**Kick-off: camera-guided robotic lawn mower**

Our garden brand needs a mower for owners of small lawns who won't lay a boundary wire. It finds edges and obstacles by camera. We sell and service it; a contract maker builds 20,000 a year. That maker is a plastics moulder with an assembly line. Its moulds have straight pulls and side slides, but no unscrewing or collapsing cores. The line has hand presses and screwdrivers, and no plastics welding. Factory cost, battery included, must stay under €230.

What it must do:

- Fit in 750 x 500 x 330 mm and weigh no more than 14 kg, so that one person can carry it.
- Cut at least 160 mm wide, at any height from 25 to 55 mm, set by the owner without tools.
- Drive at 0.35 m/s or more, climb 20 degrees and turn on the spot.
- Run 1.5 hours a charge from an 18 V battery, at an average of 54 W.
- Recharge within 2 hours on our existing dock. Its two sprung pins are 5 mm thick, 36 mm apart and 188 mm above the ground. They reach 50 mm out of its flat face, spring back by 10 mm and give 3.3 A.
- Live outdoors in sun and rain, to IP55, and go home when it rains.
- Meet EN IEC 60335-2-107. Blades must be still within 2 s of a press on the stop control, and lifting or a collision must stop them too.
- Run into a tree at full speed without damage.
- Bear rough hands: 150 N on the stop control, 120 N on top of the camera's housing, and 8 N m on the height control, if it turns.
- Let the owner change blades, and our workshop change the battery, with ordinary tools.

---

**What the lawn asks of the wheels**

I size the drive at the mass limit. On 20 degrees, 14 kg pulls back with 14 x 9.81 x sin 20 = 47 N. Rolling in grass, taken as a tenth of the weight, adds 13 N. On 240 mm wheels that is 60 x 0.12 / 2 = 3.6 N m a wheel.

Turning on the spot leaves two layouts: four driven wheels, or two driven at the rear with casters at the nose. A suitable gearmotor weighs 0.96 kg. Two more would take my 12.5 kg estimate to 14.4 kg, over the limit, and cost two more motor bridges. So the rear pair drives and steers by difference in speed, and two 80 mm casters carry the nose.

Each gearmotor is bought whole: 25 W at 5,100 rpm through 150:1, rated 4.5 N m and 9 N m at peak. It turns at 34 rpm, or 0.43 m/s. If one wheel must do all the climbing, it needs 7.2 N m, still under the peak.

Battery, motors and main board sit near the axle, to put about two thirds of the weight on the drive wheels. A jolt of three times one wheel's share is 137 N. It acts 39.5 mm outside the 6801 ball bearing in the motor mount. The 12 mm shaft sees 137 x 39.5 / 170 = 32 MPa. The gearbox's own bearing lies only 10 mm behind, so the ball bearing carries 137 x 49.5 / 10 = 680 N, against a static rating of about 1 kN. Across a 20-degree slope the free casters hold nothing sideways, so each drive wheel also takes 47 / 2 = 23.5 N at its 120 mm radius, which adds 23.5 x 120 / 10 = 280 N. The margin is thin, so the bearing is to be tested, and the gearbox supplier must confirm his side. Should it dent, the mount needs a larger one.

The shaft ends in a 10 mm hexagon. Plastic straight on that would creep, so the wheel is moulded round a sintered stainless hub with eight splines. At 9 N m they press on the plastic with 9,000 / (8 x 2 x 21.5 x 10) = 2.6 MPa.

**A dry chassis under a loose body**

One rigid shell could be both housing and bumper. But a 14 kg mower at 0.43 m/s brings 1.3 J, and stopping within 1 mm of plastic means a peak of 2.6 kN. It would also put every styling seam in the water's way. I split the jobs: a sealed tub and lid hold the works, and the visible body floats over them on four rubber mounts. At 20 N/mm together, these take 1 J over 10 mm, at 200 N. Then two rings under the deck meet rubber buffers on the lid. The two geared-up rotors hold another 1.7 J, of which slipping wheels pass on about 0.7 x 92 x 0.01 = 0.6 J. The buffers must absorb all that the mounts leave; that is an estimate to test.

A magnet under the deck, over a three-axis sensor, tells which way the body was pushed. Each caster stem drops 8 mm when the nose is lifted, and takes its magnet away from a Hall sensor.

With no plastics welding, the lid closes on a 4 mm silicone cord squeezed to 3 mm, under 14 screws. The battery goes in from below behind a hatch with a foam gasket, so the lid stays shut when it is changed.

**Blades, and 40 mm of lift**

A rigid bar would hit a stone with the whole rotor behind it. Three 0.6 mm stainless blades of about 2.4 g swing back instead, on a disc driven directly at 3,100 rpm. The tips run on a 180 mm circle at 29 m/s, and each blade pulls on its screw with 19 N. The motor gives 0.2 N m, or 65 W.

For height I could raise the chassis on its wheels, but that disturbs both the drive and the camera's view. I lift only the cutter: the motor in its cup, with disc and shield. A motorised lift would need another motor, driver and sensor; the €230 decides for a hand dial. It turns a sleeve whose 48 mm lead gives 40 mm in 300 degrees. Ears on the cup run in slots of a guide drum, and a rubber bellows seals the gap. The maker can't unscrew a core, so two side slides form the cup's thread, and the sleeve has three short teeth that the mould reaches through windows.

At the end of its turn, 8 N m becomes 8 / 0.0517 = 155 N on a stop post. The post sees about 155 x 7 / 22.7 = 48 MPa, which PA6-GF30 bears about twice over.

**Stop, camera and rain**

The stop cap swings on two arms, so a push on either end takes all of it down. Two magnets hold two Hall switches at "run" through the wall of a sealed tray. A pressed cap, a lost magnet or a broken wire all read as stop. Either channel shorts the motor windings without the controller. The disc's time constant is 0.0004 x 0.6 / 0.05² = 0.1 s, so it should be still in about 0.5 s.

The camera and its 2 W processor sit in a closed pod at the nose. The gap pad drops 0.003 / (6 x 0.0001) = 5 K/W, or 10 K, into a die-cast sink whose fins hang in the pod's shade. A 120 N push 45 mm ahead of the neck pulls 120 x 45 / 40 = 135 N on the two rear screws together. Two stainless electrodes ahead of the keypad sense rain.

**Materials and tools**

At 20,000 a year nearly all the plastic is moulded. ASA goes where the sun shines, PP on the skirt that takes knocks, and PP-GF30 in the tub and lid, where it costs less than nylon and doesn't swell with water. PA6-GF30 takes the harder loads, as in the motor mounts, guide drum and caster forks, and acetal the sliding. Blades are stamped and pins headed. Of the plastic mouldings only the motor mount is milled, at its bearing seat. That and the seven heat-set brass inserts need more than the line's hand presses and screwdrivers, so the maker must be asked.

**Leads, assembly and service**

Each motor has one lead for its phases and another for its Hall sensors. The cutter's leads have a loop for the lift, and the lid's lie in loops in the tub, so that it can be laid alongside. Drives, casters, drum, cutter and sleeve go into the tub first, then board and lid. The finished body drops on from above. Its three sealed plugs are reached through the left arch before that wheel goes on. Dial, disc, wheels and battery follow. In service, the left wheel comes off first; then those three connectors and four screws under plugs free the body. Blades need one hex key, and the battery six hatch screws.

**Where it stands against the brief**

- Size: met, about 661 x 450 x 296 mm in 750 x 500 x 330; the float adds 10 mm at either end.
- Mass: met, an estimated 12.5 kg of 14.
- Cut: met, 180 mm wide (160 asked), 20 to 60 mm high (25 to 55 asked), stepless.
- Speed: met, 0.43 m/s at the motor's rating, over the 0.35 asked. Turning on the spot: met by the layout.
- 20 degrees: torque is met. Grip is to be tested on wet grass, since it needs a friction of about 0.6 to 0.7. There is no parking brake, and shorted windings only slow a roll, so gearbox friction alone must hold the mower, also to be tested. If it doesn't, the gearmotors need spring-set brakes, at more cost and mass, and the current that holds them open must be checked against the run time.
- Run time: met with a new, full pack. A cheaper 4 Ah pack would hold 18 x 4 = 72 Wh, which at 54 W lasts only 1.33 hours. So the pack has 2.5 Ah cells in the same case, at a higher price: 18 x 5 / 54 = 1.67 hours. Losing just over a tenth of that charge to age or cold takes it below 1.5, so the buyer must say for how many years it has to hold.
- Charging: 5 / 3.3 = 1.5 hours, plus the final taper, to be tested. The pins meet flat plates beside their screws, 42 mm behind the bumper's front, so they spring back 8 mm. The charge line's diode takes part of the dock's 21 V, which leaves the pack short of full; a low-loss transistor must replace it.
- IP55, sun and rain sensing: to be tested.
- Standard: missed as modelled, and to be tested once changed, above all for reach under the skirt, which stands 50 mm up beside the disc and 71 mm at the nose, and under the comb behind the disc, 58 mm up. A child's hand fits under all three, so guard fingers must be added beside and ahead of the disc and the comb made deeper, with their length and spacing worked out from the standard's probes and tried in tall grass, where they may drag. The blade stop is worked out at 0.5 s, against 2 s. Lift and collision stops depend on the controller, so a separate watchdog on the main board shorts the windings if it hangs. A lift by the tail leaves the casters down, so the tail needs its own sensor, to be worked out.
- Tree: to be tested.
- 150 N on the stop: about 3.6 MPa in the loaded post once it sits flat; the deck under it is to be tested.
- 120 N on the pod: about 33 MPa in its roof by a rough strip sum, to be tested.
- 8 N m on the dial: 48 MPa in the stop post and 155 x 4.7 / 25 = 29 MPa in the sleeve's tab, at either end of the turn. Both hold by these sums; the thin wall behind the tab and the dial's square socket are to be tested, and thickened if they crack.
- Blade and battery change: met, with a 2.5 mm hex key and a cross-head screwdriver.
- €230: not costed; parts and labour must be priced before release.

**Blades still within reach**

The guard fingers, the deeper comb and the tail's sensor are not in the model that follows. Release waits for all three, which keep hands from turning blades, and for proof that the mower stays put on a slope.

design.py (build123d, millimetres) builds the pieces and their assembly, and ends with product, the parts list, where each made piece names the folder of its shop programs. Its other words: bodies: what moves as one, the first standing still; joins: how the copies of a body hold; joints: a tree, each at 0 in the pose drawn; holds_by: the pair that keeps a setting, or hand, or load; lifted: off the floor for this move; stops: copies that meet at the end of a range; couples: gears, screws, belts and cables; rolls: how it runs on the floor; springs: their two ends; cables: drawn only; order: each copy with the way it comes from, and how far; show: about six seconds of the product at work; along: threaded on before the wire is fixed; slings: cloth or cord fast to two bodies; yearly: how many are made in a year; spec: the ratings, loads, sizes and flows of such a product; turn: leaves its place by turning; drives: what moves each axis; unit: two parts of one bought reducer or screw. Part 1 of 3:

FILE: design.py
"""Camera-guided robotic lawn mower. x forward, y to the left, z up; the origin lies on the ground under the rear axle."""
import functools
import math

from build123d import *

DRAFT, SHUT_OFF = 1.5, 4  # the second where the halves of a mould meet
PILOT = {2.2: 1.7, 2.9: 2.3, 3.5: 2.8, 4.2: 3.3}  # cored holes for thread-forming screws
CLEAR = {2.2: 2.6, 2.9: 3.3, 3.5: 4, 4.2: 4.7, 3: 3.4, 4: 4.5, 5: 5.5, 6: 6.6}
BOSS = {2.2: 5, 2.9: 6.4, 3.5: 7.6, 4.2: 8.8}

# Floating body
SHELL_WALL, BUMPER_WALL = 3.5, 4  # of the deck; of the lower body and the upper shell, which take the knocks and whose melt runs far
SEAM, RELIEF = 0.4, 0.8
LAP, LAP_COVER, LAP_LIP = 5, 1.6, 1.9  # each seam is a half lap: its length, the thickness of the covering edge, and the depth of the lip under it
TAIL_LIP = [(-128, 229), (-106, 232.6), (-72, 232.6), (-62, 242), (-128, 242)]  # the lip ends under this, before the tail turns flat
BUMPER_PANEL = [(122, 71), (112, 90, 8), (-112, 90, 8), (-122, 71)]  # y and z of the recess in the bumper's front
AXLE_Z = 120
ARCH_R, ARCH_Y = 137, 185
FLARE_Y = 188  # the black flare lies outside this, the grey wing inside
DECK_Z = 262
TAIL_X = -136.9  # a narrow flat on the upper shell's rear edge takes its gate
SKIRT_LINE = [(-220, 138), (-158, 138, 10), (-134, 180, 10), (100, 180), (100, 50), (330, 50), (400, 52.5), (444, 57), (473, 62), (479, 71), (540, 71)]
LOWER_SEAM = [(-220, 224), (-126, 224), (-106, 232), (-90, 232), (100, 207.5), (244, 197.5, 40), (272, 175, 60), (345, 84.5), (400, 86.5), (443, 91), (456, 99), (470, 121.5), (540, 121.5)]
NOSE_SEAM = [(266, 272), (320, 228), (357, 201), (408, 163, 20), (443, 90), (443, 0)]
RIM_SEAM = [(-99, 0), (-98, 45, 150), (-91, 96, 40), (-56, 113, 60), (40, 113), (230, 113), (264, 116), (300, 116)]
FLOOR_LINE = [(-85, 260.4), (150, 260.4), (180, 257.5), (201, 254.4), (240, 247.2), (280, 239.6), (300, 236.7), (335, 232.6), (388, 226.2), (428, 221), (445, 217.3)]  # the middle of the deck's floor
WING_SCREWS = [(165, 150, 199.5), (212, 150, 196.3)]  # x, half width, height of the head
SHELL_SOCKETS = [(-45, 108, 260), (310, 120, 232), (365, 132, 184)]  # x, half width, floor: here the upper shell is screwed to the deck
SOCKET_D, SOCKET_PLAY, SOCKET_HOLE = 13.4, 0.9, 4.2  # the laps place the deck, and its bosses and screws have room for the scatter of two long mouldings
REAR_TOWER = (-94, 40, 224, 257)  # x, half width, foot, top
FRONT_TOWER = (428, 38, 121.5, 207)
MOUNTS = [(-30, 84, 224), (318, 62, 197)]  # x, half width, height of the foot of each rubber mount
MOUNT_D, MOUNT_H, MOUNT_STUD, MOUNT_INSERT_D = 20, 25, 10, 8  # together 20 N/mm in shear: they take 1 J over the float, and the chassis brings 0.9 J
WELL_D, WELL_FLOOR, WELL_PLUG_Z, POST_ROOT = 13, 3, 7, 0.7  # the body is unscrewed from above, through four plugged wells
FLOAT = 10  # how far the body gives way in any direction, until a ring under the deck meets a buffer on the lid
BUFFERS, BUFFER_BORE, BUFFER_D, BUFFER_Z, BUFFER_H = [(-48, 0, MOUNTS[0][2]), (304, 0, MOUNTS[1][2])], 14, 22, 10, 12
DECK_FORKS = [(130, 84, 256), (225, 84, 243.5)]  # they carry the pod cable, and the charge wires under it
MAGNET_D, BUMP_MAGNET = 10, (340, 0, 201)  # 9 mT at the three-axis sensor under it; a push of 2 mm gives 1.5 mT along its own way, a bounce none
PORT_W, PORT_H, PORT_X, PORT_Z = 64, 24, 468, 188
PORT_SCREW = (436, 14, 199.6)

CONTACT_T, CONTACT_Y, CONTACT_TAB, CONTACT_LEG, PORT_DEPTH = 0.8, 10, 17, 12, 16

# Console, stop cap and keypad
CONSOLE_Z, CONSOLE_WALL = 272, 2.5
CONSOLE_PLAN = [(124, 31, 6), (97, 74, 12), (-56, 74, 26)]
CONSOLE_SCREWS = [(-20, 65), (88, 65)]
DECK_HOLE = [(120, 29, 3), (100.5, 60.3, 3), (-30, 60.3, 2), (-30, 54.6, 2), (2, 54.6, 3)]  # for the key tray and the arms of the stop cap
GUTTER_X, GUTTER_Y, GUTTER_RIB_Y = -72, 56, 14
STOP_X, STOP_L, STOP_W, STOP_FOOT, STOP_TOP, STOP_WALL = -18, 50, 118, 268.9, 287, 2.6
BEZEL_W, BEZEL_H = 5.5, 1.6
PIVOT_X, PIVOT_Z, PIVOT_D, STOP_SWING = 70, 264.9, 5, 3.2  # the cap swings on two arms, so a push on either end takes all of it down
STOP_TRAVEL = (PIVOT_X - STOP_X) * math.sin(math.radians(STOP_SWING))
STOP_POST_D, STOP_POST_Y, SPRING_Z, APRON_Z = 11, 30, DECK_Z - 0.8, 255.5
# Each channel has a magnet of its own, whose 8 mT hold its switch at "run". The field falls to nothing as the magnet sinks to the switch's level, and
# then reverses: the switch lets go after 2.2 mm, at the latest 3 mm, of the cap's 4.9, and a lost or reversed magnet reads as stop
STOP_MAGNET, STOP_SENSOR_X = (6, 14, 261.4), 17.6
STOP_SPRING = (14, 1, 23.4, 32)  # outside, wire, fitted and free length
TRAY_PLAN, TRAY_Z, TRAY_WALL = [(118, 15.5, 4), (97.5, 48.3, 6), (11.8, 48.3, 4)], 240.6, 2.4  # the sealed room of the key board
TRAY_SCREWS, SADDLE_Y, GROMMET_AT, GROMMET_D = [(22, 52.8), (104.5, 45.5)], (50.6, 56), (55, 250.5), 10
KEYPAD_PLAN = [(100, 30, 4), (80, 61, 8), (21, 61, 8)]
KEYPAD_T, KEY_WINDOW = 0.2, 16
KEYS = [(42, -36), (42, 0), (42, 36), (60, -18), (60, 18)]
LAMPS = [(78, y) for y in (-30, -10, 10, 30)]
RAIN_X, RAIN_PITCH, RAIN_Z = 111, 18, 272.1

# Boards: outline and screws about their own origin
BOARD_T = 1.6
KEY_BOARD_Z = 256.8
KEY_BOARD = [(92, 43, 3), (15, 43, 3)]
KEY_BOARD_SCREWS = [(28, 17), (62, 36)]
MAIN_BOARD_AT, MAIN_BOARD, MAIN_BOARD_SCREWS = (-46, 0, 148), (84, 156), [(-30, 48), (10, 48)]
HALL_BOARD, HALL_SCREWS, HALL_DROP, HALL_PLUG_Y = (30, 32, 2, 0, 9), [(-10, 4), (10, 4)], 5, 19.5
VISION_BOARD, VISION_BOARD_Z, VISION_SCREWS = (94, 52, 3, -15, 0), 266, [(-56, 20), (26, 20)]
CHIP_X, CHIP_W, CHIP_T = 16, 10, 1.2
PLUGS = {"battery": (-34, -30), "keys": (-38.2, 0), "wheel": (10, 70), "cutter": (35, 0), "charge": (33, -46), "pod": (33, 46), "lift": (33, 58), "bump": (33, 34)}  # on the main board
KEY_PLUG_X, RAIN_PLUG_X, CAMERA_PLUG_X = 26, 88, 26.5

# Height dial
CUTTER_X = 201
PLINTH_R, PLINTH_Z = 75, 265
RING_R, RING_BORE_R, RING_Z, RING_DISH, RING_SCREW_R = 74, 56, 276, 3.6, 65
DIAL_R, DIAL_TOP, DIAL_FLUTES, FLUTE_R, FLUTE_DEPTH = 47, 296, 10, 46, 2.8
DIAL_CAP_R, DIAL_SEAT, DIAL_FOOT = 26, 284.5, 276.4  # the dial stands over the dished ring, which slides under it when the body gives way
DIAL_TURN, LEAD, STARTS = 300, 48, 6
CUT_HEIGHT = 40  # as set; the dial gives 20 to 60

# Cutter and its lift
CUP_Z = CUT_HEIGHT + 32
CUP_R, CUP_H, CUP_FLOOR, THREAD_FROM, THREAD_H = 40, 124, 4, 75, 3
EAR_W, EAR_Z, EAR_H, LEAD_HOLE_Z = 10, 67, 4.2, 69.5
DRUM_Z, DRUM_TOP, DRUM_R, DRUM_SCREW_R, DRUM_SCREWS, DRUM_PINS = 114, 165.5, 74, 68, range(15, 360, 60), (45, 225)
DRUM_HOLE, DRUM_SLOT = 4.5, 5.6
COLLAR_R, COLLAR_Z, CUFF_H, BELLOWS_T = 58, 111.3, 9, 1.5
FOLD_IN, FOLD_OUT, FOLD_WALL, FOLD_STEP = 43.2, 54, 2.7, 5  # radii inside the bellows, its wall measured along the radius, and the rise of each flank
SLEEVE_R, SLEEVE_H, TOOTH_Z, NECK_D, SQUARE, STOP_TAB, STOP_POST = 47, 54, 6, 30, 20, 5, 3.6
SLEEVE_PLAY, NECK_STEP = 1.2, 2.2  # the weight of the cutter keeps the sleeve on the drum, clear of the lid; the friction ring lies on the step
RING_SEAT_D, RING_SEAT_H = 7.8, 1.15  # an O-ring 4.5 x 1.5 seals each of the motor's screws
MOTOR_D, MOTOR_H, MOTOR_SCREW_R, SPINDLE_D = 57, 52, 20, 8
DISC_R, DISC_T, DISC_DISH, DISC_Z = 80, 3, 6, CUT_HEIGHT + 1.2
HUB_D, HUB_FLANGE, HUB_BOSS_D, HUB_H, HUB_SPIGOT, HUB_SCREW_R, HUB_SET_Z = 40, 5, 20, 15, 12, 14.5, 10
HUB_SEAT_Z, SPINDLE_THREAD, BLADE_INSERT_D = 1, 10, 5.6  # the shaft stands on the floor of the hub's bore, and a screw draws the two together
CUT_WIDTH, BLADE_R = 180, 68
BLADE_L, BLADE_W, BLADE_T, BLADE_HOLE, BLADE_BEVEL = 35, 18, 0.6, 5.8, 15
BLADE_TIP = round(math.sqrt((CUT_WIDTH / 2) ** 2 - (BLADE_W / 2) ** 2) - BLADE_R, 1)
SHIELD_R, SHIELD_H, SHIELD_T = 99, 27, 3

# Camera pod; its x counts from the neck
POD_X, POD_FOOT, POD_SEAM, POD_WALL = 388, 232, 265, 2.2
POD_PLAN = [(62, 24, 3), (38, 50, 6), (-77, 50, 26)]
POD_LEVELS = [(275, POD_PLAN, 0.5), (281.5, [(60, 21, 3), (47.5, 36, 4), (-60, 36, 16)], 0), (288, [(53, 17, 2), (50, 25, 2), (-41, 27, 5)], 0)]
POD_BELLY, POD_CHIN, SINK_Z, FIN_Z, FIN_PITCH, FINS = 244, 255, 258.5, 245.5, 6.3, 10
POD_FOOT_Y, POD_SCREWS, POD_REAR_SCREW = 10.5, [(0, 32), (31.5, 32)], (-52, 32)
POD_HEEL = (-40, 24)  # two posts of the deck carry the pod's rear
LENS_Z, HOOD_W, HOOD_TOP = 270, 36, 279
BAND_INSET, BAND_GATE_Z, BAND_GATE_W = 2.2, 274.2, 4.4  # the band's gate lies under its rear edge, over a pocket in the cover
GUIDE_D, GUIDE_L, GUIDE_AT = 2.5, 82, (3, 36.2, 281.3)
PEDESTAL_Z, PAD_POCKET, POCKET_R = 261.8, 11.2, 1.6

# Drive wheels; their z runs outward along the axle from the middle of the tread
TRACK, WHEEL_W, WHEEL_R, TYRE_R, RIM_R, LUGS = 390, 54, 120, 110, 105.5, 24
LUG_PHASE, SPOKE_PHASE = 8.5, 71
CAP_R, CAP_BORE_R = 97, 97.7  # the wheel's bore clears the scar of the gate on the cap's skirt
HOOK_R, HOOK_Z, HOOKS = 93.9, 20.1, range(15, 360, 60)
HOOK_PLAY = 0.25  # room between the hooks and the bead of the seated cap
WEB_Z, WEB_T = 8, 4
AXLE_D, AXLE_HEX, HEX_PLAY, GEAR_RATIO = 12, 10, 0.06, 150
SPLINES, SPLINE_ROOT, SPLINE_TIP, SPLINE_Z, HUB_NOSE_D = 8, 9, 11, (-12, 9.5), 14  # the steel hub that the wheel is moulded round
GEARBOX_D, GEARBOX_L, WHEEL_MOTOR_L, GEARBOX_SCREW_R = 42, 52, 62, 17.5
SEAT_Y, SEAT_SCREWS, FLANGE_T = 151, [(-29, 17), (29, 17)], 3.5
BEARING_SEAT, BEARING_SEAT_Z, SEAL_SEAT, SEAL_SEAT_Z = 20.98, 7.3, 20.8, 9.5  # for a 6801 bearing from inside and a 12 x 21 x 4 seal from outside

# Casters
CASTER_X, CASTER_Y, CASTER_SWIVEL = 376, 110, 95
CASTER_R, CASTER_W, TRAIL, FORK_W, FORK_Z = 40, 38, 22, 50, 83
STEM_D, STEM_COLLAR, STEM_TOP, CASTER_DROP, TOWER_Z = 10, 97, 157, 8, 140
TOWER_BORE, TOWER_CAP, BUSH_PLAY, BUSH_FLANGE, BUSH_BARB = 14, 12, 0.2, 1.5, 3
PIN_D, CASTER_BEARING, SLEEVE_L = 6, (8, 19, 6), 42  # two 698-2RS bearings on a spanner bush

# Sealed chassis
TUB_WALL = 3.8
TUB_PLAN = [(404, 137, 30), (-128, 137, 40)]
RIM_Z, TUB_FLOOR, TUB_KEEL = 150, 100, 70
RIM_GAP, CORD_D = 3, 4
TUB_SCREWS = [(416, 75), *[(x, 149) for x in (330, 240, 150, 60, -75)], (-140, 55)]
LID_Z, LID_STEP, LID_TOP = 172, MOUNTS[1][2], MOUNTS[0][2]
TAB_Y = CONTACT_Y + CONTACT_TAB - CONTACT_T / 2
SOCKETS, SOCKET_H, PLUG_Z, PLUG_L = {"Key": (10, 117), "Pod": (35, 117), "Charge": (60, 117)}, 15, 6, 36  # M12; a hand reaches them through the left arch, with that wheel off
FENCE_Y, FENCE_H, LOOM_Z, LID_FORK = 80, 35, 117, (315, -120, 159.5)  # the lid's leads lie in loops in the troughs behind the fences
BAY_X, BAY_L, BAY_W, BAY_Z = -66, 74.4, 106.4, 124
BATTERY = (72, 104, 50)
HATCH_SCREWS, HATCH_GAP, HATCH_H = [(BAY_X + x, y) for x in (-49, 49) for y in (-48, 0, 48)], 2, 12
GASKET_T, PAD_T = 3, 9  # closed-cell foam, each squeezed by a third
SWITCH_AT, SWITCH_D, SWITCH_L, VENT_AT = (BAY_X, -95), 19, 36, (15, -72)
SEAL_WASHER_T = 1

# Style lines of the body, one row for each station from the nose to the tail; each point is (x, half width, z).
# Columns: foot, skirt crease, top of the skirt, shoulder, hollow, rim outside, rim crown, rim inside, deck floor.
STYLE = [
    [(497, 0, 20), (495, 0, 104), (484, 0, 119), (474, 0, 156), (472, 0, 175), (469, 0, 212), (459, 0, 216), (451, 0, 218), (444, 0, 219)],
    [(495, 62, 20), (493, 60, 104), (482, 60, 119), (473, 50, 156), (471, 42, 175), (468, 32, 212), (458, 27, 216), (450, 21, 218), (443, 16, 219)],
    [(487, 107, 20), (485, 105, 104), (478, 102, 119), (472, 87, 156), (470, 75, 173), (467, 51, 213), (457, 43, 217), (448, 35, 219), (441, 29, 220)],
    [(483, 122, 20), (481, 120, 104), (475, 116, 119), (471, 99, 156), (469, 85, 171), (465, 60, 214), (454, 51, 218), (445, 42, 220), (438, 35, 221)],
    [(479, 129, 20), (477, 127, 100), (470, 122, 116), (465, 107, 156), (462, 92, 169), (454, 64, 217), (446, 54, 220), (438, 45, 221), (432, 38, 222)],
    [(470, 143, 20), (469, 141, 81), (460, 137, 96), (455, 125, 158), (446, 106, 168), (428, 72, 223), (423, 58, 227), (420, 50, 226), (417, 44, 224)],
    [(447, 175, 20), (446, 173, 76), (443, 162, 89), (438, 147, 160), (422, 124, 171), (372, 95, 243), (368, 72, 248), (366, 63, 242), (365, 59, 231)],
    [(419, 193, 20), (418, 191, 73), (416, 180, 86), (411, 164, 164), (399, 151, 173), (304, 117, 261), (302, 92, 266), (301, 83, 259), (300, 80, 238)],
    [(401, 199, 20), (400, 197, 72), (398, 186, 85), (396, 170, 166), (387, 162, 173), (274, 121, 267), (274, 96, 272), (274, 87, 264), (274, 85, 242)],
    [(375, 203, 20), (375, 201, 71), (374, 190, 84), (372, 176, 168), (364, 164, 178), (254, 121, 271), (254, 98, 276), (254, 89, 268), (254, 87, 246)],
    [(320, 208, 20), (320, 206, 70), (320, 195, 83), (320, 183, 173), (305, 152, 200), (225, 121, 275), (225, 102, 279), (225, 92, 271), (225, 90, 252)],
    [(240, 210, 20), (240, 208, 69), (240, 197, 82), (240, 187, 179), (235, 143, 222), (190, 120, 279), (190, 106, 281), (190, 96, 272), (190, 94, 258)],
    [(175, 210, 20), (178, 208, 68), (180, 198, 82), (188, 188, 182), (186, 141, 228), (162, 119, 280), (162, 109, 282), (162, 97, 273), (162, 95, 261)],
    [(142, 210, 20), (152, 208, 68), (158, 198, 82), (166, 188, 183), (162, 141, 230), (146, 119, 280), (146, 109, 282), (146, 97, 274), (146, 95, 262)],
    [(120, 210, 20), (142, 208, 68), (150, 198, 82), (154, 188, 184), (147, 141, 231), (134, 119, 280), (134, 109, 282), (134, 97, 274), (134, 95, 262)],
    [(100, 210, 20), (141, 207, 88), (149, 197, 97), (145, 188, 184), (134, 140, 232), (123, 119, 280), (123, 109, 282), (123, 97, 274), (123, 95, 262)],
    [(80, 210, 20), (139, 206, 145), (145, 195, 148), (136, 187, 186), (120, 139, 233), (112, 119, 280), (112, 109, 282), (112, 97, 274), (112, 95, 262)],
    [(60, 210, 20), (123, 205, 196), (129, 194, 199), (121, 180, 201), (101, 138, 236), (98, 119, 280), (98, 109, 282), (98, 97, 274), (98, 95, 262)],
    [(38, 210, 20), (86, 204, 241), (91, 193, 247), (87, 180, 243), (72, 136, 245), (72, 119, 279), (72, 109, 281), (72, 97, 273), (72, 95, 262)],
    [(12, 210, 20), (28, 203, 265), (29, 192, 272), (29, 180, 269), (28, 134, 254), (28, 119, 278), (28, 109, 280), (28, 97, 272), (28, 95, 262)],
    [(-25, 210, 20), (-35, 203, 262), (-35, 192, 268), (-35, 180, 265), (-30, 133, 251), (-25, 119, 276), (-25, 109, 278), (-25, 97, 271), (-25, 95, 262)],
    [(-70, 210, 20), (-87, 204, 236), (-82, 193, 251), (-78, 181, 250), (-66, 130, 243), (-58, 118, 273), (-56, 108, 276), (-53, 96, 270), (-52, 94, 262)],
    [(-115, 210, 20), (-113, 205, 208), (-102, 194, 243), (-94, 181, 244), (-93, 123, 239), (-85, 109, 271), (-79, 101, 274), (-72, 91, 269), (-71, 89, 262)],
    [(-130, 203, 20), (-125, 198, 194), (-110, 184, 239), (-102, 174, 241), (-104, 106, 238), (-96, 94, 271), (-87, 89, 274), (-78, 81, 269), (-76, 80, 262)],
    [(-143, 162, 20), (-138, 160, 190), (-117, 152, 236), (-109, 147, 238), (-110, 82, 238), (-101, 73, 271), (-91, 70, 274), (-81, 64, 269), (-79, 63, 262)],
    [(-166, 92, 20), (-161, 90, 190), (-128, 86, 234), (-121, 84, 236), (-113, 46, 238), (-105, 42, 271), (-95, 40, 274), (-85, 37, 269), (-83, 36, 262)],
    [(-172, 0, 20), (-167, 0, 190), (-133, 0, 233), (-125, 0, 236), (-114, 0, 238), (-106, 0, 271), (-96, 0, 274), (-86, 0, 269), (-84, 0, 262)],
]
BLENDS = (2, 2, 10, 40, 8, 3, 2, 2)  # how far each crease is rounded, from the skirt crease to the foot of the rim


def slope(degrees):
    return math.tan(math.radians(degrees))


def polar(r, degrees):
    return r * math.cos(math.radians(degrees)), r * math.sin(math.radians(degrees))


def sides(places):
    """Each place, and its twin on the other side of the middle plane."""
    return [(p[0], side * p[1], *p[2:]) for p in places for side in (-1, 1)]


def symmetric(half):
    """The whole outline from its left half, which runs from the front of the middle line to the rear."""
    left = [p for p in half if p[1]]
    return left + [(p[0], -p[1], *p[2:]) for p in left[::-1]]


def oblong(length, width, r, x=0, y=0):
    return [(x + i * length / 2, y + j * width / 2, r) for i, j in ((1, 1), (-1, 1), (-1, -1), (1, -1))]


def outline(corners, z=0, inset=0, plane=Plane.XY):
    """A sketch from corners (x, y) or (x, y, radius), drawn in by inset, at height z over the plane."""
    points = [Vector(c[0], c[1], z) for c in corners]
    hand = math.copysign(1, sum(a.cross(b).Z for a, b in zip(points, points[1:] + points[:1])))
    turns = []
    for k, corner in enumerate(corners):
        come, go = (points[k] - points[k - 1]).normalized(), (points[(k + 1) % len(points)] - points[k]).normalized()
        at = points[k] + Vector(-(come + go).Y, (come + go).X) * (hand * inset / (1 + come.dot(go)))
        bend = math.atan2(come.cross(go).Z, come.dot(go))
        if len(corner) > 2 and corner[2]:
            r = max(corner[2] - inset * math.copysign(1, bend * hand), 0.3)
            leg = r * math.tan(abs(bend) / 2)
            turns.append([at - come * leg, at + (go - come).normalized() * (r / math.cos(bend / 2) - r), at + go * leg])
        else:
            turns.append([at])
    edges = []
    for turn, following in zip(turns, turns[1:] + turns[:1]):
        edges += [Edge.make_three_point_arc(*turn)] if len(turn) > 1 else []
        edges += [Edge.make_line(turn[-1], following[0])] if (turn[-1] - following[0]).length > 1e-6 else []
    return plane * Face(Wire(edges))


def tapered(corners, z0, z1, draft=DRAFT, inset=0, plane=Plane.XY):
    """An extrusion of the outline from z0 to z1 that narrows by the draft on its way."""
    ends = outline(corners, z0, inset, plane), outline(corners, z1, inset + abs(z1 - z0) * slope(draft), plane)
    return Solid.make_loft([end.outer_wire() for end in ends], ruled=True)


def profile(corners):
    """A half section (r, z) to revolve about z."""
    return outline(corners, plane=Plane.XZ)


def peg(d, z0, z1, draft=1, at=(0, 0)):
    """A round post or core pin of diameter d at z0, which narrows by the draft toward z1."""
    tip = d / 2 - abs(z1 - z0) * slope(draft)
    return Pos(at[0], at[1]) * Solid.revolve(profile([(0, z0), (d / 2, z0), (tip, z1), (0, z1)]), 360, Axis.Z)


def boss(screw, face, root, at=(0, 0), floor=None):
    """A cored boss for a thread-forming screw, from its free face to its root in the wall."""
    return peg(BOSS[screw], face, root, -0.75, at) - peg(PILOT[screw], face, root if floor is None else floor, 0.5, at)


def block(x0, x1, y0, y1, z0, z1):
    return Solid.make_box(abs(x1 - x0), abs(y1 - y0), abs(z1 - z0), Plane((min(x0, x1), min(y0, y1), min(z0, z1))))


def across(corners, y0=-300, y1=300, inset=0):
    """A side view (x, z) extruded across the mower."""
    return Solid.extrude(outline(corners, -y0, inset, Plane.XZ), (0, y1 - y0, 0))


def lofted(levels, inset=0, drop=0):
    """Straight flanks through levels (z, left half of the plan, inset)."""
    return Solid.make_loft([outline(symmetric(plan), z - drop, own + inset).outer_wire() for z, plan, own in levels], ruled=True)


def rib(start, end, root, tip, thickness=2):
    """A straight, drafted rib between two points of the plan, from its root to its tip."""
    a, b = Vector(start), Vector(end)
    half = Vector(0, 0, 1).cross(b - a).normalized() * (thickness / 2)
    return tapered([tuple(p)[:2] for p in (a - half, b - half, b + half, a + half)], root, tip, 0.6)


def inside_corners(part, least=0):
    """The edges, of the least length or more, in which two faces of the part meet in a sharp inside corner."""
    meeting = {}
    for face in part.faces():
        for edge in face.edges():
            meeting.setdefault(edge, []).append(face)
    normals = {edge: [face.normal_at(edge @ 0.5) for face in faces] for edge, faces in meeting.items() if len(faces) == 2 and edge.length > least}
    return ShapeList(edge for edge, (a, b) in normals.items() if a.get_angle(b) > 45 and part.is_inside(edge @ 0.5 + (a - b) * 0.05))


def hexagon(flats):
    return [polar(flats / math.sqrt(3), a) for a in range(0, 360, 60)]


def helical(section, arc):
    """A section (r, z) swept through an arc of the height thread, centred on +x."""
    steps = math.ceil(arc / 9)
    angles = [arc * (k / steps - 0.5) for k in range(steps + 1)]
    return Solid.make_loft([Pos(0, 0, LEAD * a / 360) * Rot(0, 0, a) * profile(section).outer_wire() for a in angles])


def faired(line):
    """Points on the smooth curve that the stations of one style line guide, two to a station."""
    line = [Vector(x, -y, z) for x, y, z in line]
    guide = [Vector(line[1].X, -line[1].Y, line[1].Z), *line, Vector(line[-2].X, -line[-2].Y, line[-2].Z)]
    points = [(guide[0] + guide[1] * 4 + guide[2]) / 6]
    for a, b, c, d in zip(guide, guide[1:], guide[2:], guide[3:]):
        points += [(a + b * 23 + c * 23 + d) / 48, (b + c * 4 + d) / 6]
    return points


def inward(lines, wall):
    """The style lines of the inside, one wall behind those of the outside."""
    moved = []
    for k, line in enumerate(lines):
        row = []
        for j, point in enumerate(line):
            run = line[min(j + 1, len(line) - 1)] - line[max(j - 1, 0)]
            along = Vector(0, run.Y, 0) if j in (0, len(line) - 1) else run
            below = (point - lines[k - 1][j] if k else lines[1][j] - point).cross(along).normalized()
            above = (lines[k + 1][j] - point).cross(along) if k + 1 < len(lines) else Vector(run.Z, 0, -run.X)
            above = above.normalized()
            step = (below + above) * (wall / (1 + below.dot(above)))
            row.append(point - (step if k else Vector(step.X, step.Y, 0)))
        moved.append(row)
    return moved


def on_floor(line, width=3):
    """The line that runs on the deck's floor, the width inside the foot of the rim."""
    points = []
    for j, point in enumerate(line):
        run = line[min(j + 1, len(line) - 1)] - line[max(j - 1, 0)]
        x, y, _ = point + Vector(run.Y, 0 if j in (0, len(line) - 1) else -run.X).normalized() * width
        a, b = next((a, b) for a, b in zip(line, line[1:]) if b.X <= x)
        points.append(Vector(x, y, a.Z + (b.Z - a.Z) * (x - a.X) / (b.X - a.X)))
    return points


@functools.cache
def sheet(wall):
    """The faces of the body, or those one wall behind them, and the outline of their foot."""
    lines = [faired(line) for line in zip(*STYLE)]
    if wall:
        lines = inward(lines, wall)
    lines.append(on_floor(lines[-1]))

    def curve(points):
        ends = [Vector(0, 2 * points[1].Y, 0), Vector(0, -2 * points[-2].Y, 0)]
        return Edge.make_spline(points[::2], ends, parameters=list(range(len(STYLE))), scale=False)

    foot = edge = curve(lines[0])
    faces = []
    for below, line, above, reach in zip(lines, lines[1:], lines[2:], BLENDS):
        legs = [1 / math.hypot(1 / reach, 1.7 / (a - b).length, 1.7 / (c - b).length) for a, b, c in zip(below, line, above)]
        start, end = ([b + (a - b).normalized() * leg for a, b, leg in zip(other, line, legs)] for other in (below, above))
        blend = [curve(start), curve([(a + b * 2 + c) / 4 for a, b, c in zip(start, line, end)]), curve(end)]
        faces += [Face.make_surface_from_curves(edge, blend[0]), Shell.make_loft([Wire([e]) for e in blend]).face()]
        edge = blend[2]
    floor = curve(lines[-1])
    faces.append(Face.make_surface_from_curves(edge, floor))
    faces += [face.mirror(Plane.XZ) for face in faces]
    return [*faces, Face.make_surface_from_curves(floor, floor.mirror(Plane.XZ))], Wire([foot, foot.mirror(Plane.XZ)])


@functools.cache
def skin(wall=0):
    """The body as one solid; with a wall, the room inside it."""
    faces, foot = sheet(wall)
    return Solid(Shell([*faces, Face(foot)])).fix()


@functools.cache
def hollow_skin(wall=SHELL_WALL):
    (outer, outer_foot), (inner, inner_foot) = sheet(0), sheet(wall)
    return Solid(Shell([*outer, *inner, Face(outer_foot, [inner_foot])])).fix()


def below_skirt():
    """What lies under the body's lower edge, and the two wheel arches."""
    arches = [Solid.make_cylinder(ARCH_R, 70, Plane((0, side * ARCH_Y, AXLE_Z), z_dir=(0, side, 0))) for side in (-1, 1)]
    return across([*SKIRT_LINE, (540, -20), (-220, -20)]).fuse(*arches).clean()


@functools.cache
def lower_zone(gap=0):
    """The share of the skin that the lower body takes."""
    flares = [block(-104 - gap, 125, side * (FLARE_Y - gap), side * 300, 0, 320) for side in (-1, 1)]
    return across([*LOWER_SEAM, (540, -20), (-220, -20)], inset=-gap).fuse(*flares).clean()


def nose_zone(gap=0):
    return across([(266, 340), *NOSE_SEAM, (560, 0), (560, 340)], inset=-gap)


def deck_zone(gap=0):
    """The share of the skin that the deck and its nose take."""
    return nose_zone(gap).fuse(Solid.extrude(outline(symmetric(RIM_SEAM[::-1]), 245, -gap), (0, 0, 90)), block(230, 340, -104 - gap, 104 + gap, 215, 300)).clean()


def body_brackets():
    """Shelves at the lower body's upper edge: (plan, underside, top). Four carry the upper shell and four a tower."""
    wings = [(oblong(16, 40, 5, x, y + math.copysign(12, y)), z, z + 8) for x, y, z in sides(WING_SCREWS)]
    rear = [(oblong(64, 22, 6, x - 21, y), foot - SHELL_WALL, foot) for x, y, foot, top in sides([REAR_TOWER])]
    front = [(oblong(72, 22, 6, x + 26, y), foot - SHELL_WALL, foot) for x, y, foot, top in sides([FRONT_TOWER])]
    return wings + rear + front


def tower(x, y, foot, top):
    """The outside of a screw tower, and the room that its core leaves."""
    return peg(13.6, top, foot, -1, (x, y)), peg(8.6, top - 3, foot - SHELL_WALL, -1, (x, y)) + peg(CLEAR[3.5], top - 3, top, 0.5, (x, y))


@functools.cache
def body_shelves():
    wings, towers = body_brackets()[:4], body_brackets()[4:]
    shelves = [tapered(plan, under, top, 0) & lower_zone() for plan, under, top in wings]
    for (plan, under, top), (x, y, *_), (start, end) in zip(towers, sides([REAR_TOWER, FRONT_TOWER]), [(6, -70)] * 2 + [(-2, 70)] * 2):
        shelves.append(tapered(plan, under, top, 0).fuse(*(rib((x + start, y + dy), (x + end, y + dy), under, top - 17, 2.4) for dy in (-8, 8))))
    return Compound(shelves) & skin(SHELL_WALL / 2)


def body_holes():
    return [peg(CLEAR[3.5], z, z + 8, 0.5, (x, y)) for x, y, z in sides(WING_SCREWS)] + [tower(*t)[1] for t in sides([REAR_TOWER, FRONT_TOWER])]


@functools.cache
def lip_zone():
    """The share of the skin that the lower body takes with its lip, which stops at each shelf."""
    gaps = [tapered(plan, under, 290, -SHUT_OFF) - lower_zone() for plan, under, top in body_brackets()]
    return lower_zone(LAP).cut(across(TAIL_LIP, LAP - FLARE_Y, FLARE_Y - LAP), *gaps)


def bumper_panel():
    return Solid.extrude(outline(BUMPER_PANEL, SKIRT_LINE[-2][0], plane=Plane.YZ), (61, 0, 0))


def make_lower_body():
    with BuildPart() as body:
        add(hollow_skin(BUMPER_WALL))
        add(lip_zone() - below_skirt(), mode=Mode.INTERSECT)
        add(lower_zone(LAP + 1) - lower_zone() - skin(LAP_LIP), mode=Mode.SUBTRACT)
        add(bumper_panel() - skin(RELIEF), mode=Mode.SUBTRACT)
        add(body_shelves())
        add([tower(*t)[0] for t in sides([REAR_TOWER, FRONT_TOWER])])
        add(body_holes(), mode=Mode.SUBTRACT)
    return body.part


@functools.cache
def wing_bosses():
    bosses = [boss(3.5, z, z + 30, (x, y), z + 15) for x, y, z in sides(WING_SCREWS)]
    return (Compound(bosses) - lower_zone()) & skin(RELIEF)


def tail_flat():
    return block(-150, TAIL_X, -80, 80, 220, 230)


@functools.cache
def lower_rebate():
    """The room that the upper shell and the deck leave for the lower body's lip."""
    return (lower_zone(LAP + SEAM) - lower_zone()) & skin(LAP_COVER)


@functools.cache
def shell_sockets():
    """They hang under the deck, whose bosses enter them; a rib ties each to the wall."""
    sockets = [peg(SOCKET_D, z - 2.5, z + 30, -0.75, (x, y)) + rib((x, y), (x, y + math.copysign(22, y)), z + 30, z + 1, 2.4) for x, y, z in sides(SHELL_SOCKETS)]
    return Compound(sockets) & skin(LAP_COVER)


def socket_bores():
    """The rooms for the deck's bosses: in each socket, and in the lip over each rear tower."""
    notches = [peg(BOSS[3.5] + SOCKET_PLAY, top + 9, top + 20, -SHUT_OFF, (x, y)) for x, y, foot, top in sides([REAR_TOWER])]
    return notches + [peg(BOSS[3.5] + SOCKET_PLAY, z, z + 30, -0.75, (x, y)) + peg(SOCKET_HOLE, z - 2.5, z, -1, (x, y)) for x, y, z in sides(SHELL_SOCKETS)]


def lip_tips():
    """Over the shoulders, where the skin lies flat, the upper shell's lip ends blunt against this."""
    return block(374, 420, -140, 140, 160, 200)


def make_upper_shell():
    with BuildPart() as shell:
        add(hollow_skin(BUMPER_WALL))
        add(lower_zone(SEAM) + deck_zone(-LAP), mode=Mode.SUBTRACT)
        add(tail_flat(), mode=Mode.SUBTRACT)
        add(lower_rebate(), mode=Mode.SUBTRACT)
        add(wing_bosses())
        add(shell_sockets() - (deck_zone(-LAP) - skin(BUMPER_WALL + SEAM)))
        add(deck_zone(SEAM) - deck_zone(-LAP - 1) - skin(LAP_LIP), mode=Mode.SUBTRACT)  # its own lip lies under the deck
        add([*socket_bores(), lip_tips()], mode=Mode.SUBTRACT)
    return shell.part


def deck_pads(wall=0):
    """The level plinth under the scale ring and the three pads under the pod; with a wall, the rooms inside them."""
    heels = [peg(2 * (9 - wall), POD_BELLY - wall, 222 - wall, -5, (POD_X + x, y)) for x, y in sides([POD_HEEL])]
    plinth = peg(2 * (PLINTH_R - wall), PLINTH_Z - wall, 225 - wall, -5, (CUTTER_X, 0))
    plinth = plinth.fillet(wall / 2, plinth.edges().group_by(Axis.Z)[-1]) if wall else plinth
    return [plinth, peg(2 * (17 - wall), POD_FOOT - wall, 215 - wall, -10, (POD_X, 0)), *heels]


def under_floor():
    return across([*FLOOR_LINE, (445, 150), (-85, 150)])


def with_pads(body):
    """The body with the pads on its floor, each rounded at its foot."""
    padded = body.fuse(*(pad - under_floor() for pad in deck_pads())).clean().solid()
    return padded.fillet(SHELL_WALL / 2, inside_corners(padded))


@functools.cache
def deck_posts():
    """The wells over the rubber mounts and the rings round the buffers, which carry the body."""
    wells = [peg(WELL_D + 5.6, z + MOUNT_H, z + MOUNT_H + 20, -1, (x, y)) for x, y, z in sides(MOUNTS)]
    bore = BUFFER_D + 2 * FLOAT
    rings = [peg(bore + 5.4, z + BUFFER_Z - 2, z + 45, -0.6, (x, y)) - peg(bore + 0.3, z + BUFFER_Z - 2, z + 45, 0.6, (x, y)) for x, y, z in BUFFERS]
    return [post & under_floor() for post in wells + rings]


@functools.cache
def deck_bosses():
    towers = [boss(3.5, top, top + 20, (x, y), top + 12) for x, y, foot, top in sides([REAR_TOWER, FRONT_TOWER])]
    port = [boss(3.5, z, z + 25, (x, y), z + 16) for x, y, z in sides([PORT_SCREW])]
    screws = Compound([*towers, *port, *(boss(3.5, z, z + 30, (x, y)) for x, y, z in sides(SHELL_SOCKETS))]) & skin(RELIEF)
    forks = [rib((x - 4, y + dy), (x + 4, y + dy), z + 10, z - 7, 2.4) for x, y, z in DECK_FORKS for dy in (-3.6, 3.6)]
    x, y, z = BUMP_MAGNET
    magnet = peg(MAGNET_D + 3.6, z, z + 40, -0.6, (x, y)) - peg(MAGNET_D + 0.15, z, z + 3, 0.6, (x, y)) - peg(MAGNET_D - 1, z + 3, z + 29, 0.6, (x, y))
    return [*screws.solids(), *(post & under_floor() for post in [*forks, magnet])]


def gutter_ribs():
    """The low ribs on the floor behind the console."""
    ridge = tapered(oblong(2.4, 2 * GUTTER_Y, 1, GUTTER_X), DECK_Z - 1, DECK_Z + 1.2, 10)
    return ridge.fuse(*(tapered(oblong(11, 2.4, 1, GUTTER_X + 5, y), DECK_Z - 1, DECK_Z + 1.2, 10) for y in (-GUTTER_RIB_Y, GUTTER_RIB_Y)))


def deck_holes():
    """What the cavity's steel opens in the deck."""
    holes = [tapered(symmetric(DECK_HOLE), DECK_Z - SHELL_WALL - 1, DECK_Z + 1, -DRAFT), peg(2 * RING_BORE_R - 2, PLINTH_Z - SHELL_WALL, PLINTH_Z + 1, -DRAFT, (CUTTER_X, 0))]
    holes += [peg(STOP_SPRING[0] + 0.6, SPRING_Z, DECK_Z + 1, -10, at) + peg(4, DECK_Z - SHELL_WALL - 1, SPRING_Z, -1, at) for at in sides([(STOP_X, STOP_POST_Y)])]  # drained seats of the springs
    for x, y, z in sides(MOUNTS):
        floor = z + MOUNT_H + WELL_FLOOR
        holes.append(peg(WELL_D, floor, floor + 14, -1, (x, y)) + peg(CLEAR[6], z + MOUNT_H, floor, -1, (x, y)))
    holes += [peg(CLEAR[2.9], DECK_Z - SHELL_WALL - 1, DECK_Z + 1, -1, at) for at in sides(CONSOLE_SCREWS)]
    holes += [Pos(CUTTER_X, 0) * peg(CLEAR[2.9], PLINTH_Z - SHELL_WALL, PLINTH_Z + 1, -1, polar(RING_SCREW_R, a)) for a in (0, 120, 240)]
    holes += [peg(CLEAR[3.5], POD_BELLY - SHELL_WALL, POD_BELLY + 1, -1, (POD_X + x, y)) for x, y in sides([POD_HEEL])]
    return holes + [peg(d, POD_FOOT - SHELL_WALL, POD_FOOT + 1, -1, (POD_X, y)) for d, y in ((8, 0), (CLEAR[3], POD_FOOT_Y), (CLEAR[3], -POD_FOOT_Y))]


def port_window():
    return tapered(oblong(PORT_W + 0.6, PORT_H + 0.6, 6.3, 0, PORT_Z), PORT_X - 10, PORT_X + 60, -1, plane=Plane.YZ)


@functools.cache
def rim_rebate():
    """The room that the deck leaves for the upper shell's lip."""
    return (deck_zone(1) - deck_zone(-LAP - SEAM)) & skin(LAP_COVER)


def deck_extent():
    """The deck's share of the skin, and the room under it into which its rings hang."""
    rooms = [peg(BUFFER_D + 3 * FLOAT, z, z + MOUNT_H, 0, (x, y)) for x, y, z in BUFFERS]
    return deck_zone() + rooms - lower_zone(SEAM)


def make_deck():
    with BuildPart() as deck:
        add(with_pads(hollow_skin()))
        add(deck_posts())
        fillet(inside_corners(deck.part), POST_ROOT)
        add(deck_extent(), mode=Mode.INTERSECT)
        add(lower_rebate(), mode=Mode.SUBTRACT)
        add(rim_rebate(), mode=Mode.SUBTRACT)
        add(gutter_ribs())
        add(deck_pads(SHELL_WALL), mode=Mode.SUBTRACT)
        add(deck_bosses())
        add([*deck_holes(), port_window()], mode=Mode.SUBTRACT)
    return deck.part


def port_holes():
    return [Solid.make_cylinder(CLEAR[3.5] / 2, 40, Plane((x, PORT_H / 2 - 4, PORT_SCREW[0] - PORT_X), z_dir=(0, 1, 0))) for x, y in sides_x(PORT_SCREW[1])]


def make_charge_port():  # z points forward from the mouth
    back = -PORT_DEPTH
    with BuildPart() as port:
        add(tapered(oblong(PORT_W, PORT_H, 6), 0, back - 2.5, 0.6))
        add(tapered(oblong(42, 3.24, 0, 0, PORT_SCREW[2] - PORT_Z - 1.5), back - 2.5, PORT_SCREW[0] - PORT_X - 6, 0.51))
        with Locations(*sides_x(CONTACT_Y)):
            add(peg(BOSS[2.9], back - 10, back - 1, -0.75))
            add(peg(PILOT[2.9], back, back - 10, 0.5), mode=Mode.SUBTRACT)
        add(tapered(oblong(PORT_W, PORT_H, 6), 0, back, 1.5, 2.2), mode=Mode.SUBTRACT)
        fillet(inside_corners(port.part, 4).filter_by_position(Axis.Z, back - 0.1, 0), 1.2)
        with Locations(*sides_x(TAB_Y)):
            add(tapered(oblong(1.4, 7, 0), back - 2.5, back, -1), mode=Mode.SUBTRACT)
        add(port_holes(), mode=Mode.SUBTRACT)
    return port.part


def sides_x(x):
    return [(-x, 0), (x, 0)]


def contact_plan(end):
    """The contact's plate, and its 6.3 mm tab as far as the end."""
    shoulder = CONTACT_TAB - 3.2
    return [(-6, -7, 1), (shoulder, -7, 1), (shoulder, -3.15), (end, -3.15), (end, 3.15), (shoulder, 3.15), (shoulder, 7, 1), (-6, 7, 1)]


def make_charge_contact():
    t, x = CONTACT_T, CONTACT_TAB
    with BuildPart() as contact:
        extrude(outline(contact_plan(x - 2)), t, dir=(0, 0, 1))
        add(across([(x - 2, t), (x, t, 2 * t), (x, -CONTACT_LEG), (x - t, -CONTACT_LEG), (x - t, 0, t), (x - 2, 0)], -3.15, 3.15))
        Cylinder(CLEAR[2.9] / 2, 4, mode=Mode.SUBTRACT)
    return contact.part


CEILING = CONSOLE_Z - CONSOLE_WALL


def pivot(d, y0, y1):
    """A length of the stop cap's hinge."""
    return Solid.make_cylinder(d / 2, abs(y1 - y0), Plane((PIVOT_X, min(y0, y1), PIVOT_Z), z_dir=(0, 1, 0)))


def saddle(root, inner, side):
    """One half of a bearing of the stop cap, from its root to the hinge's axis."""
    plan = oblong(PIVOT_D + 4.4, SADDLE_Y[1] - inner, 0, PIVOT_X, side * (SADDLE_Y[1] + inner) / 2)
    return tapered(plan, root, PIVOT_Z, 1) - pivot(PIVOT_D + 0.3, side * SADDLE_Y[0] - side, side * 60)


def make_console():
    plan, opening = symmetric(CONSOLE_PLAN), [(STOP_X + way * (STOP_L / 2 + 1), STOP_W / 2 + 1, 17) for way in (1, -1)]
    with BuildPart() as console:
        add(tapered(plan, DECK_Z, CONSOLE_Z, 14))
        fillet(console.edges().group_by(Axis.Z)[-1], 1.5)
        add(tapered(plan, DECK_Z, CEILING, 14, CONSOLE_WALL), mode=Mode.SUBTRACT)
        fillet(inside_corners(console.part), CONSOLE_WALL / 2)
        add(lofted([(CONSOLE_Z, opening, -BEZEL_W), (CONSOLE_Z + BEZEL_H, opening, -1.6)]))  # bezel of the stop cap
        add(tapered(symmetric(opening), CEILING, CONSOLE_Z + BEZEL_H, -1), mode=Mode.SUBTRACT)
        add([saddle(CEILING, SADDLE_Y[0], side) for side in (-1, 1)])
        add([tapered(oblong(5, 4, 0.5, x, y), CEILING, STOP_FOOT, 10) for x, y in sides([(13, (STOP_W - STOP_WALL) / 2)])])  # the cap's arms rest against these
        add([boss(2.9, DECK_Z, CEILING, at) for at in sides([*CONSOLE_SCREWS, *TRAY_SCREWS])])
        add([boss(2.9, KEY_BOARD_Z + BOARD_T, CEILING, at) for at in sides(KEY_BOARD_SCREWS)])
        add(tapered(symmetric(KEYPAD_PLAN), CONSOLE_Z - KEYPAD_T, CONSOLE_Z, -3, -0.6), mode=Mode.SUBTRACT)
        add([peg(d, CEILING, CONSOLE_Z, -1, at) for d, places in ((KEY_WINDOW, KEYS), (3.5, LAMPS)) for at in places], mode=Mode.SUBTRACT)
        add(tapered(oblong(10.4, 38.4, 3.2, RAIN_X), CONSOLE_Z - 1.2, CONSOLE_Z, -3), mode=Mode.SUBTRACT)
        add([peg(6, CEILING, CONSOLE_Z, -1, at) for at in sides([(RAIN_X, RAIN_PITCH / 2)])], mode=Mode.SUBTRACT)
    return console.part


GROMMET = Plane((GROMMET_AT[0], TRAY_PLAN[1][1] - 0.2, GROMMET_AT[1]), x_dir=(1, 0, 0), z_dir=(0, 1, 0)).location


def tray_room():
    room = tapered(symmetric(TRAY_PLAN), CEILING - GASKET_T * 2 / 3, TRAY_Z + TRAY_WALL, 0.6, TRAY_WALL - 0.1)
    return room.fillet(TRAY_WALL / 2, room.edges().group_by(Axis.Z)[0])


def grommet_hole():
    return GROMMET * peg(GROMMET_D, -4, 40, -1)


def make_key_tray():
    plan, ear = symmetric(TRAY_PLAN), DECK_Z - 3
    with BuildPart() as tray:
        add([tapered(plan, DECK_Z, end, 0.6) for end in (TRAY_Z, CEILING - GASKET_T * 2 / 3)])
        fillet(tray.edges().group_by(Axis.Z)[0], 1.4 * TRAY_WALL)
        for x, y in sides(TRAY_SCREWS):
            toward = -90 if x < PIVOT_X else -148
            add(Pos(x, y) * Rot(0, 0, toward * math.copysign(1, y)) * tapered(oblong(11, 7, 3, 2.2), DECK_Z, ear, 1))
        for side in (-1, 1):
            add(saddle(DECK_Z, TRAY_PLAN[1][1] - 1, side))
            add(tapered(oblong(PIVOT_D + 4.4, SADDLE_Y[1] - TRAY_PLAN[1][1] + 1, 0, PIVOT_X, side * (SADDLE_Y[1] + TRAY_PLAN[1][1] - 1) / 2), DECK_Z, ear + 0.5, 1))
        add([tray_room(), grommet_hole()], mode=Mode.SUBTRACT)
        add([peg(CLEAR[2.9], ear, DECK_Z, -1, at) for at in sides(TRAY_SCREWS)], mode=Mode.SUBTRACT)
    return tray.part


TRAY_GASKET_PLANS = [symmetric([(119, 15.8, 5), (98.1, 49.3, 7), (10.8, 49.3, 5)]), symmetric([(114.6, 14.5, 1), (95.6, 44.9, 2.6), (15.2, 44.9, 1)])]

def make_grommet():  # z = 0 on the wall's outside
    r, wall = GROMMET_D / 2, TRAY_WALL - 0.2
    with BuildPart() as grommet:
        revolve(profile([(2, -wall - 1.5), (r + 0.2, -wall - 1.5), (r + 1.5, -wall), (r + 0.3, -wall), (r + 0.3, 0), (r + 2, 0), (r + 2, 1.5), (2, 2.5)]), Axis.Z)
    return grommet.part


def make_keypad():
    with BuildPart() as keypad:
        extrude(outline(symmetric(KEYPAD_PLAN)), KEYPAD_T, dir=(0, 0, 1))
    return keypad.part


def make_rain_sensor():  # z = 0 under the electrodes' heads
    seat = CONSOLE_Z - 1.2 - RAIN_Z
    with BuildPart() as sensor:
        add(tapered(oblong(10, 38, 3), seat, 1, 5))
        add([peg(5.6, seat, -5.5, 1, at) for at in sides([(0, RAIN_PITCH / 2)])])
        add(tapered(oblong(6, 34, 1.5), 0, 1, -15), mode=Mode.SUBTRACT)
        add([peg(2.45, 0, -5.5, 0, at) for at in sides([(0, RAIN_PITCH / 2)])], mode=Mode.SUBTRACT)
    return sensor.part


ELECTRODE = [(0, -8.5), (1, -8.5), (1.25, -8), (1.25, 0), (2.3, 0), (2.3, 0.7), (1.8, 1.2), (0, 1.2)]


def make_rain_electrode():
    with BuildPart() as pin:
        revolve(profile(ELECTRODE), Axis.Z)
    return pin.part


ARM_Y = STOP_W / 2 - STOP_WALL


def make_stop_cap():
    foot, wall, roof, front = STOP_FOOT, STOP_WALL, STOP_TOP - 2.4, STOP_X + STOP_L / 2
    side, top = ([(STOP_X + way * length / 2, width / 2, r) for way in (1, -1)] for length, width, r in ((STOP_L, STOP_W, 16), (38, 78, 6)))
    arm = [(STOP_X - 9, foot), (PIVOT_X + 4.5, foot), (PIVOT_X + 4.5, PIVOT_Z - 4, 3), (PIVOT_X - 25, PIVOT_Z - 4.5), (front + 3, APRON_Z), (front - 12, APRON_Z), (STOP_X - 9, foot - 3)]
    with BuildPart() as cap:
        add(lofted([(foot, side, 0), (279.5, side, 0.4), (STOP_TOP, top, 0)]))
        fillet([edge for edge in cap.edges().filter_by(Plane.XY) if edge.center().Z > foot + 1], 3)
        room = lofted([(foot, side, wall), (277.8, side, wall + 0.2), (roof, top, 1)])
        add(room.fillet(wall / 2, [edge for edge in room.edges().filter_by(Plane.XY) if edge.center().Z > foot + 1]), mode=Mode.SUBTRACT)
        for way in (-1, 1):  # arms and trunnions
            add(across(arm) & rib((arm[0][0], way * (ARM_Y + wall / 2)), (arm[1][0], way * (ARM_Y + wall / 2)), foot, APRON_Z, wall))
            add(pivot(PIVOT_D, way * (SADDLE_Y[0] + 0.6), way * (ARM_Y + 1)))
        add(rib((front - wall / 2, -ARM_Y - 1), (front - wall / 2, ARM_Y + 1), foot, APRON_Z, wall))  # the apron ties the arms together
        for x, y, z in sides([STOP_MAGNET]):  # a pocket for each magnet
            add(tapered(oblong(5.9, MAGNET_D + 3.6, 0, front - wall + 2.95, y), foot, APRON_Z, 0.6))
            add(tapered(oblong(3.05, MAGNET_D + 0.1, 0, x + 1.5, y), z + MAGNET_D / 2, APRON_Z, -0.55), mode=Mode.SUBTRACT)
        with Locations(*sides([(STOP_X, STOP_POST_Y)])):  # the posts guide the springs and end the stroke on the deck
            add(peg(STOP_POST_D, roof, SPRING_Z + STOP_TRAVEL + 0.3, 0.6))
            add(peg(STOP_POST_D - 4, roof, SPRING_Z + STOP_TRAVEL, -0.6), mode=Mode.SUBTRACT)
    return cap.part


def make_stop_spring():
    outer, wire, fitted, free = STOP_SPRING
    with BuildPart() as spring:
        revolve(profile([(outer / 2 - wire, 0), (outer / 2, 0), (outer / 2, fitted), (outer / 2 - wire, fitted)]), Axis.Z)
    return spring.part


def make_scale_ring():
    r, z, bore, low = RING_R, RING_Z, RING_BORE_R, RING_Z - RING_DISH
    dish = lambda depth: Solid.revolve(profile([(bore, low - depth), (r - 3, z - depth), (r - 3, z + 2), (bore, z + 2)]), 360, Axis.Z)
    with BuildPart() as ring:
        revolve(profile([(r + 0.3, PLINTH_Z), (r + 0.1, z - 2.2, 2), (r - 3, z, 2), (bore + 0.2, low, 1), (bore, PLINTH_Z), (bore + 2.2, PLINTH_Z), (bore + 2.4, low - 1.7, 1), (r - 2.2, z - 2.2, 2.2), (r - 2, PLINTH_Z)]), Axis.Z)
        add([boss(2.9, PLINTH_Z, z - 2.8, polar(RING_SCREW_R, a), z - 4.2) - dish(1) for a in (0, 120, 240)])
        for k in range(9):  # a tick for each 5 mm of cutting height
            add(Rot(0, 0, 180 + DIAL_TURN * (k - 4) / 8) * (tapered(oblong(4 if k % 2 else 7, 1.2, 0, RING_SCREW_R + 0.5), low, z + 1, -3) & dish(0.45)), mode=Mode.SUBTRACT)
    return ring.part


def flutes(wall=0):
    return [peg(2 * (FLUTE_R + wall), 281 - wall, 300, -2, polar(DIAL_R - FLUTE_DEPTH + FLUTE_R, 360 / DIAL_FLUTES * k + 26)) for k in range(DIAL_FLUTES)]


def make_dial():
    r, top, cap, seat = DIAL_R, DIAL_TOP, DIAL_CAP_R, DIAL_SEAT + 2.5
    with BuildPart() as room:
        revolve(profile([(0, DIAL_FOOT), (r + 2, DIAL_FOOT), (r - 2.6, DIAL_FOOT + 2.2), (r - 3.1, top - 6.2), (r - 7, top - 2.6), (cap + 2.6, top - 3.8, 1.2), (cap + 2.3, DIAL_SEAT), (0, DIAL_SEAT)]), Axis.Z)
        add(flutes(2.6), mode=Mode.SUBTRACT)
    with BuildPart() as dial:
        revolve(profile([(0, DIAL_FOOT), (r + 6.5, DIAL_FOOT), (r + 6.4, DIAL_FOOT + 2.2, 0.8), (r, DIAL_FOOT + 4.2, 1), (r - 0.5, top - 5, 3), (r - 6, top, 6), (cap + 0.2, top - 1.4), (cap + 0.1, seat + 5), (cap - 0.3, seat + 4.2), (cap - 0.3, seat + 3.8), (cap + 0.1, seat + 3.2), (cap, seat, 0.6), (0, seat)]), Axis.Z)
        add(flutes(), mode=Mode.SUBTRACT)
        add(room.part, mode=Mode.SUBTRACT)
        add(tapered(oblong(SQUARE + 5, SQUARE + 5, 4.5), DIAL_SEAT, DIAL_SEAT - 16, 0.75))  # square socket
        add(tapered(oblong(SQUARE + 0.1, SQUARE + 0.1, 2), DIAL_SEAT, DIAL_SEAT - 16, -0.6), mode=Mode.SUBTRACT)
        fillet(inside_corners(dial.part).filter_by_position(Axis.Z, DIAL_SEAT - 0.1, DIAL_SEAT + 0.1), 1)
        add(peg(CLEAR[4.2], DIAL_SEAT, seat, -1), mode=Mode.SUBTRACT)
        add(tapered([(-r + 3, 0), (-r + 11, 2.5), (-r + 11, -2.5)], top - 1, top + 1, -5), mode=Mode.SUBTRACT)  # pointer
    return dial.part


def make_dial_cap():
    r, seat, top = DIAL_CAP_R - 0.45, DIAL_SEAT + 2.5, DIAL_TOP - 1
    with BuildPart() as cap:
        revolve(profile([(0, top), (r - 4, top - 0.2), (r - 3.6, top - 0.7), (r - 2.6, top - 0.7), (r - 2.2, top - 0.3), (r - 0.1, top - 0.5, 0.6), (r + 0.05, seat + 3.6), (r + 0.4, seat + 3), (r + 0.45, seat + 2), (r - 0.2, seat), (r - 1.3, seat), (r - 1.45, top - 2.2, 0.8), (0, top - 2)]), Axis.Z)
        add(across([(r - 0.05, seat), (r, seat + 2), (r - 0.05, seat + 6), (r + 1, seat + 6), (r + 1, seat)], -8, 8), mode=Mode.SUBTRACT)  # a flat on the bead takes the gate
    return cap.part


def pod_holes():
    wells = [peg(6.6, SINK_Z, POD_BELLY, -1, at) for at in sides([POD_REAR_SCREW])]
    return wells + [peg(CLEAR[2.9], SINK_Z, SINK_Z + POD_WALL, 0.5, at) for at in sides([*POD_SCREWS, POD_REAR_SCREW])]


def make_pod_base():
    plan, floor = symmetric(POD_PLAN), SINK_Z + POD_WALL
    with BuildPart() as room:
        add(tapered(plan, POD_SEAM, POD_BELLY + POD_WALL, 3, POD_WALL))
        add(across([(-15.4, floor), (70, floor), (70, 240), (-16.5, 240)]), mode=Mode.SUBTRACT)
        fillet(room.edges().group_by(Axis.Z)[0], POD_WALL / 2)
    with BuildPart() as base:
        add(tapered(plan, POD_SEAM, POD_BELLY, 3))
        add(across([(-13.4, POD_CHIN), (70, POD_CHIN), (70, 240), (-14.2, 240)]), mode=Mode.SUBTRACT)
        add(tapered(sink_plan(), SINK_Z, POD_CHIN, -3, -0.4), mode=Mode.SUBTRACT)
        add(room.part, mode=Mode.SUBTRACT)
        add(tapered(oblong(34, 20, 3, 10), SINK_Z, floor, -2), mode=Mode.SUBTRACT)  # window for the heat sink and the cable
        for x, y in sides(VISION_SCREWS):
            add(boss(2.2, VISION_BOARD_Z, floor if x > 0 else POD_BELLY + POD_WALL, (x, y), VISION_BOARD_Z - (5.3 if x > 0 else 14)))
        add([peg(10.4, floor, POD_BELLY + POD_WALL, -1, at) for at in sides([POD_REAR_SCREW])])
        add(pod_holes(), mode=Mode.SUBTRACT)
        with Locations(*sides([POD_HEEL])):
            add(peg(BOSS[3.5] + 0.4, POD_BELLY + POD_WALL, POD_BELLY + 12.5))
            add(peg(PILOT[3.5], POD_BELLY, POD_BELLY + 10.5, 0.5), mode=Mode.SUBTRACT)
        add(across([(57, floor), (70, floor), (70, 270), (57, 270)], -HOOD_W / 2 - 0.2, HOOD_W / 2 + 0.2), mode=Mode.SUBTRACT)
        add([rib((56, y), (56, y + math.copysign(6, y)), floor, POD_SEAM - 0.5, 1.6) for y in (-17, 17)])  # they keep the lens hood
    return base.part


def pod_outside(inset=0, drop=0):
    return lofted([(POD_SEAM + drop, POD_PLAN, 0), *POD_LEVELS], inset, drop)


def pod_inlay(gap=0):
    """The dark band round the pod's rear and flanks, or with a gap its recess."""
    low, high = POD_LEVELS[0][1], POD_LEVELS[1][1]
    zone = tapered(symmetric(low), 270, 283, 0, BAND_INSET - gap) & tapered(symmetric([(55, 37), (37, 49), (37, 60), (-90, 60)]), 270, 283, 0, -gap)
    if gap:  # the recess runs out at the band's tips, where its edge would be too thin to fill
        zone += block(38, 56, -50, 50, 278, 283)
    zone -= tapered(symmetric([(70, 36), high[2]]), 270, 283, 0, gap - 1.6)
    return zone - Pos(0, 0, -1.3) * pod_outside()


def band_gate(gap=0, depth=0):
    """The pad under the band that takes its gate, or with a gap and a depth its pocket."""
    rear, half = POD_PLAN[-1][0] + BAND_INSET, BAND_GATE_W / 2 + 2 * gap
    return block(rear - gap, rear + 1.2 + 2 * gap, -half, half, BAND_GATE_Z - depth, BAND_GATE_Z + 1.2)


def light_guides():
    return [Location((x - GUIDE_L / 2, y, z), (0, 90, 0)) for x, y, z in sides([GUIDE_AT])]


def make_light_guide():
    with BuildPart() as rod:
        Cylinder(GUIDE_D / 2, GUIDE_L, align=(Align.CENTER, Align.CENTER, Align.MIN))
    return rod.part


def pod_room():
    (z1, low, _), (z2, high, _), (z3, top, _) = POD_LEVELS
    return lofted([(POD_SEAM, low, POD_WALL), (z1 - 2.2, low, POD_WALL + 0.5), (z2 - 3, high, 0.8), (z3 - 2.6, top, 0.8)])


def hood_notch():
    """The cover's opening for the lens hood; it widens forward, for the slide that forms it under the eave."""
    return Solid.make_loft([outline(oblong(HOOD_W + 0.4 + 2 * grow, HOOD_TOP - POD_SEAM + grow, 0, 0, (HOOD_TOP + POD_SEAM + grow) / 2), x, plane=Plane.YZ).outer_wire() for x, grow in ((57, 0), (107, 0.5))], ruled=True)
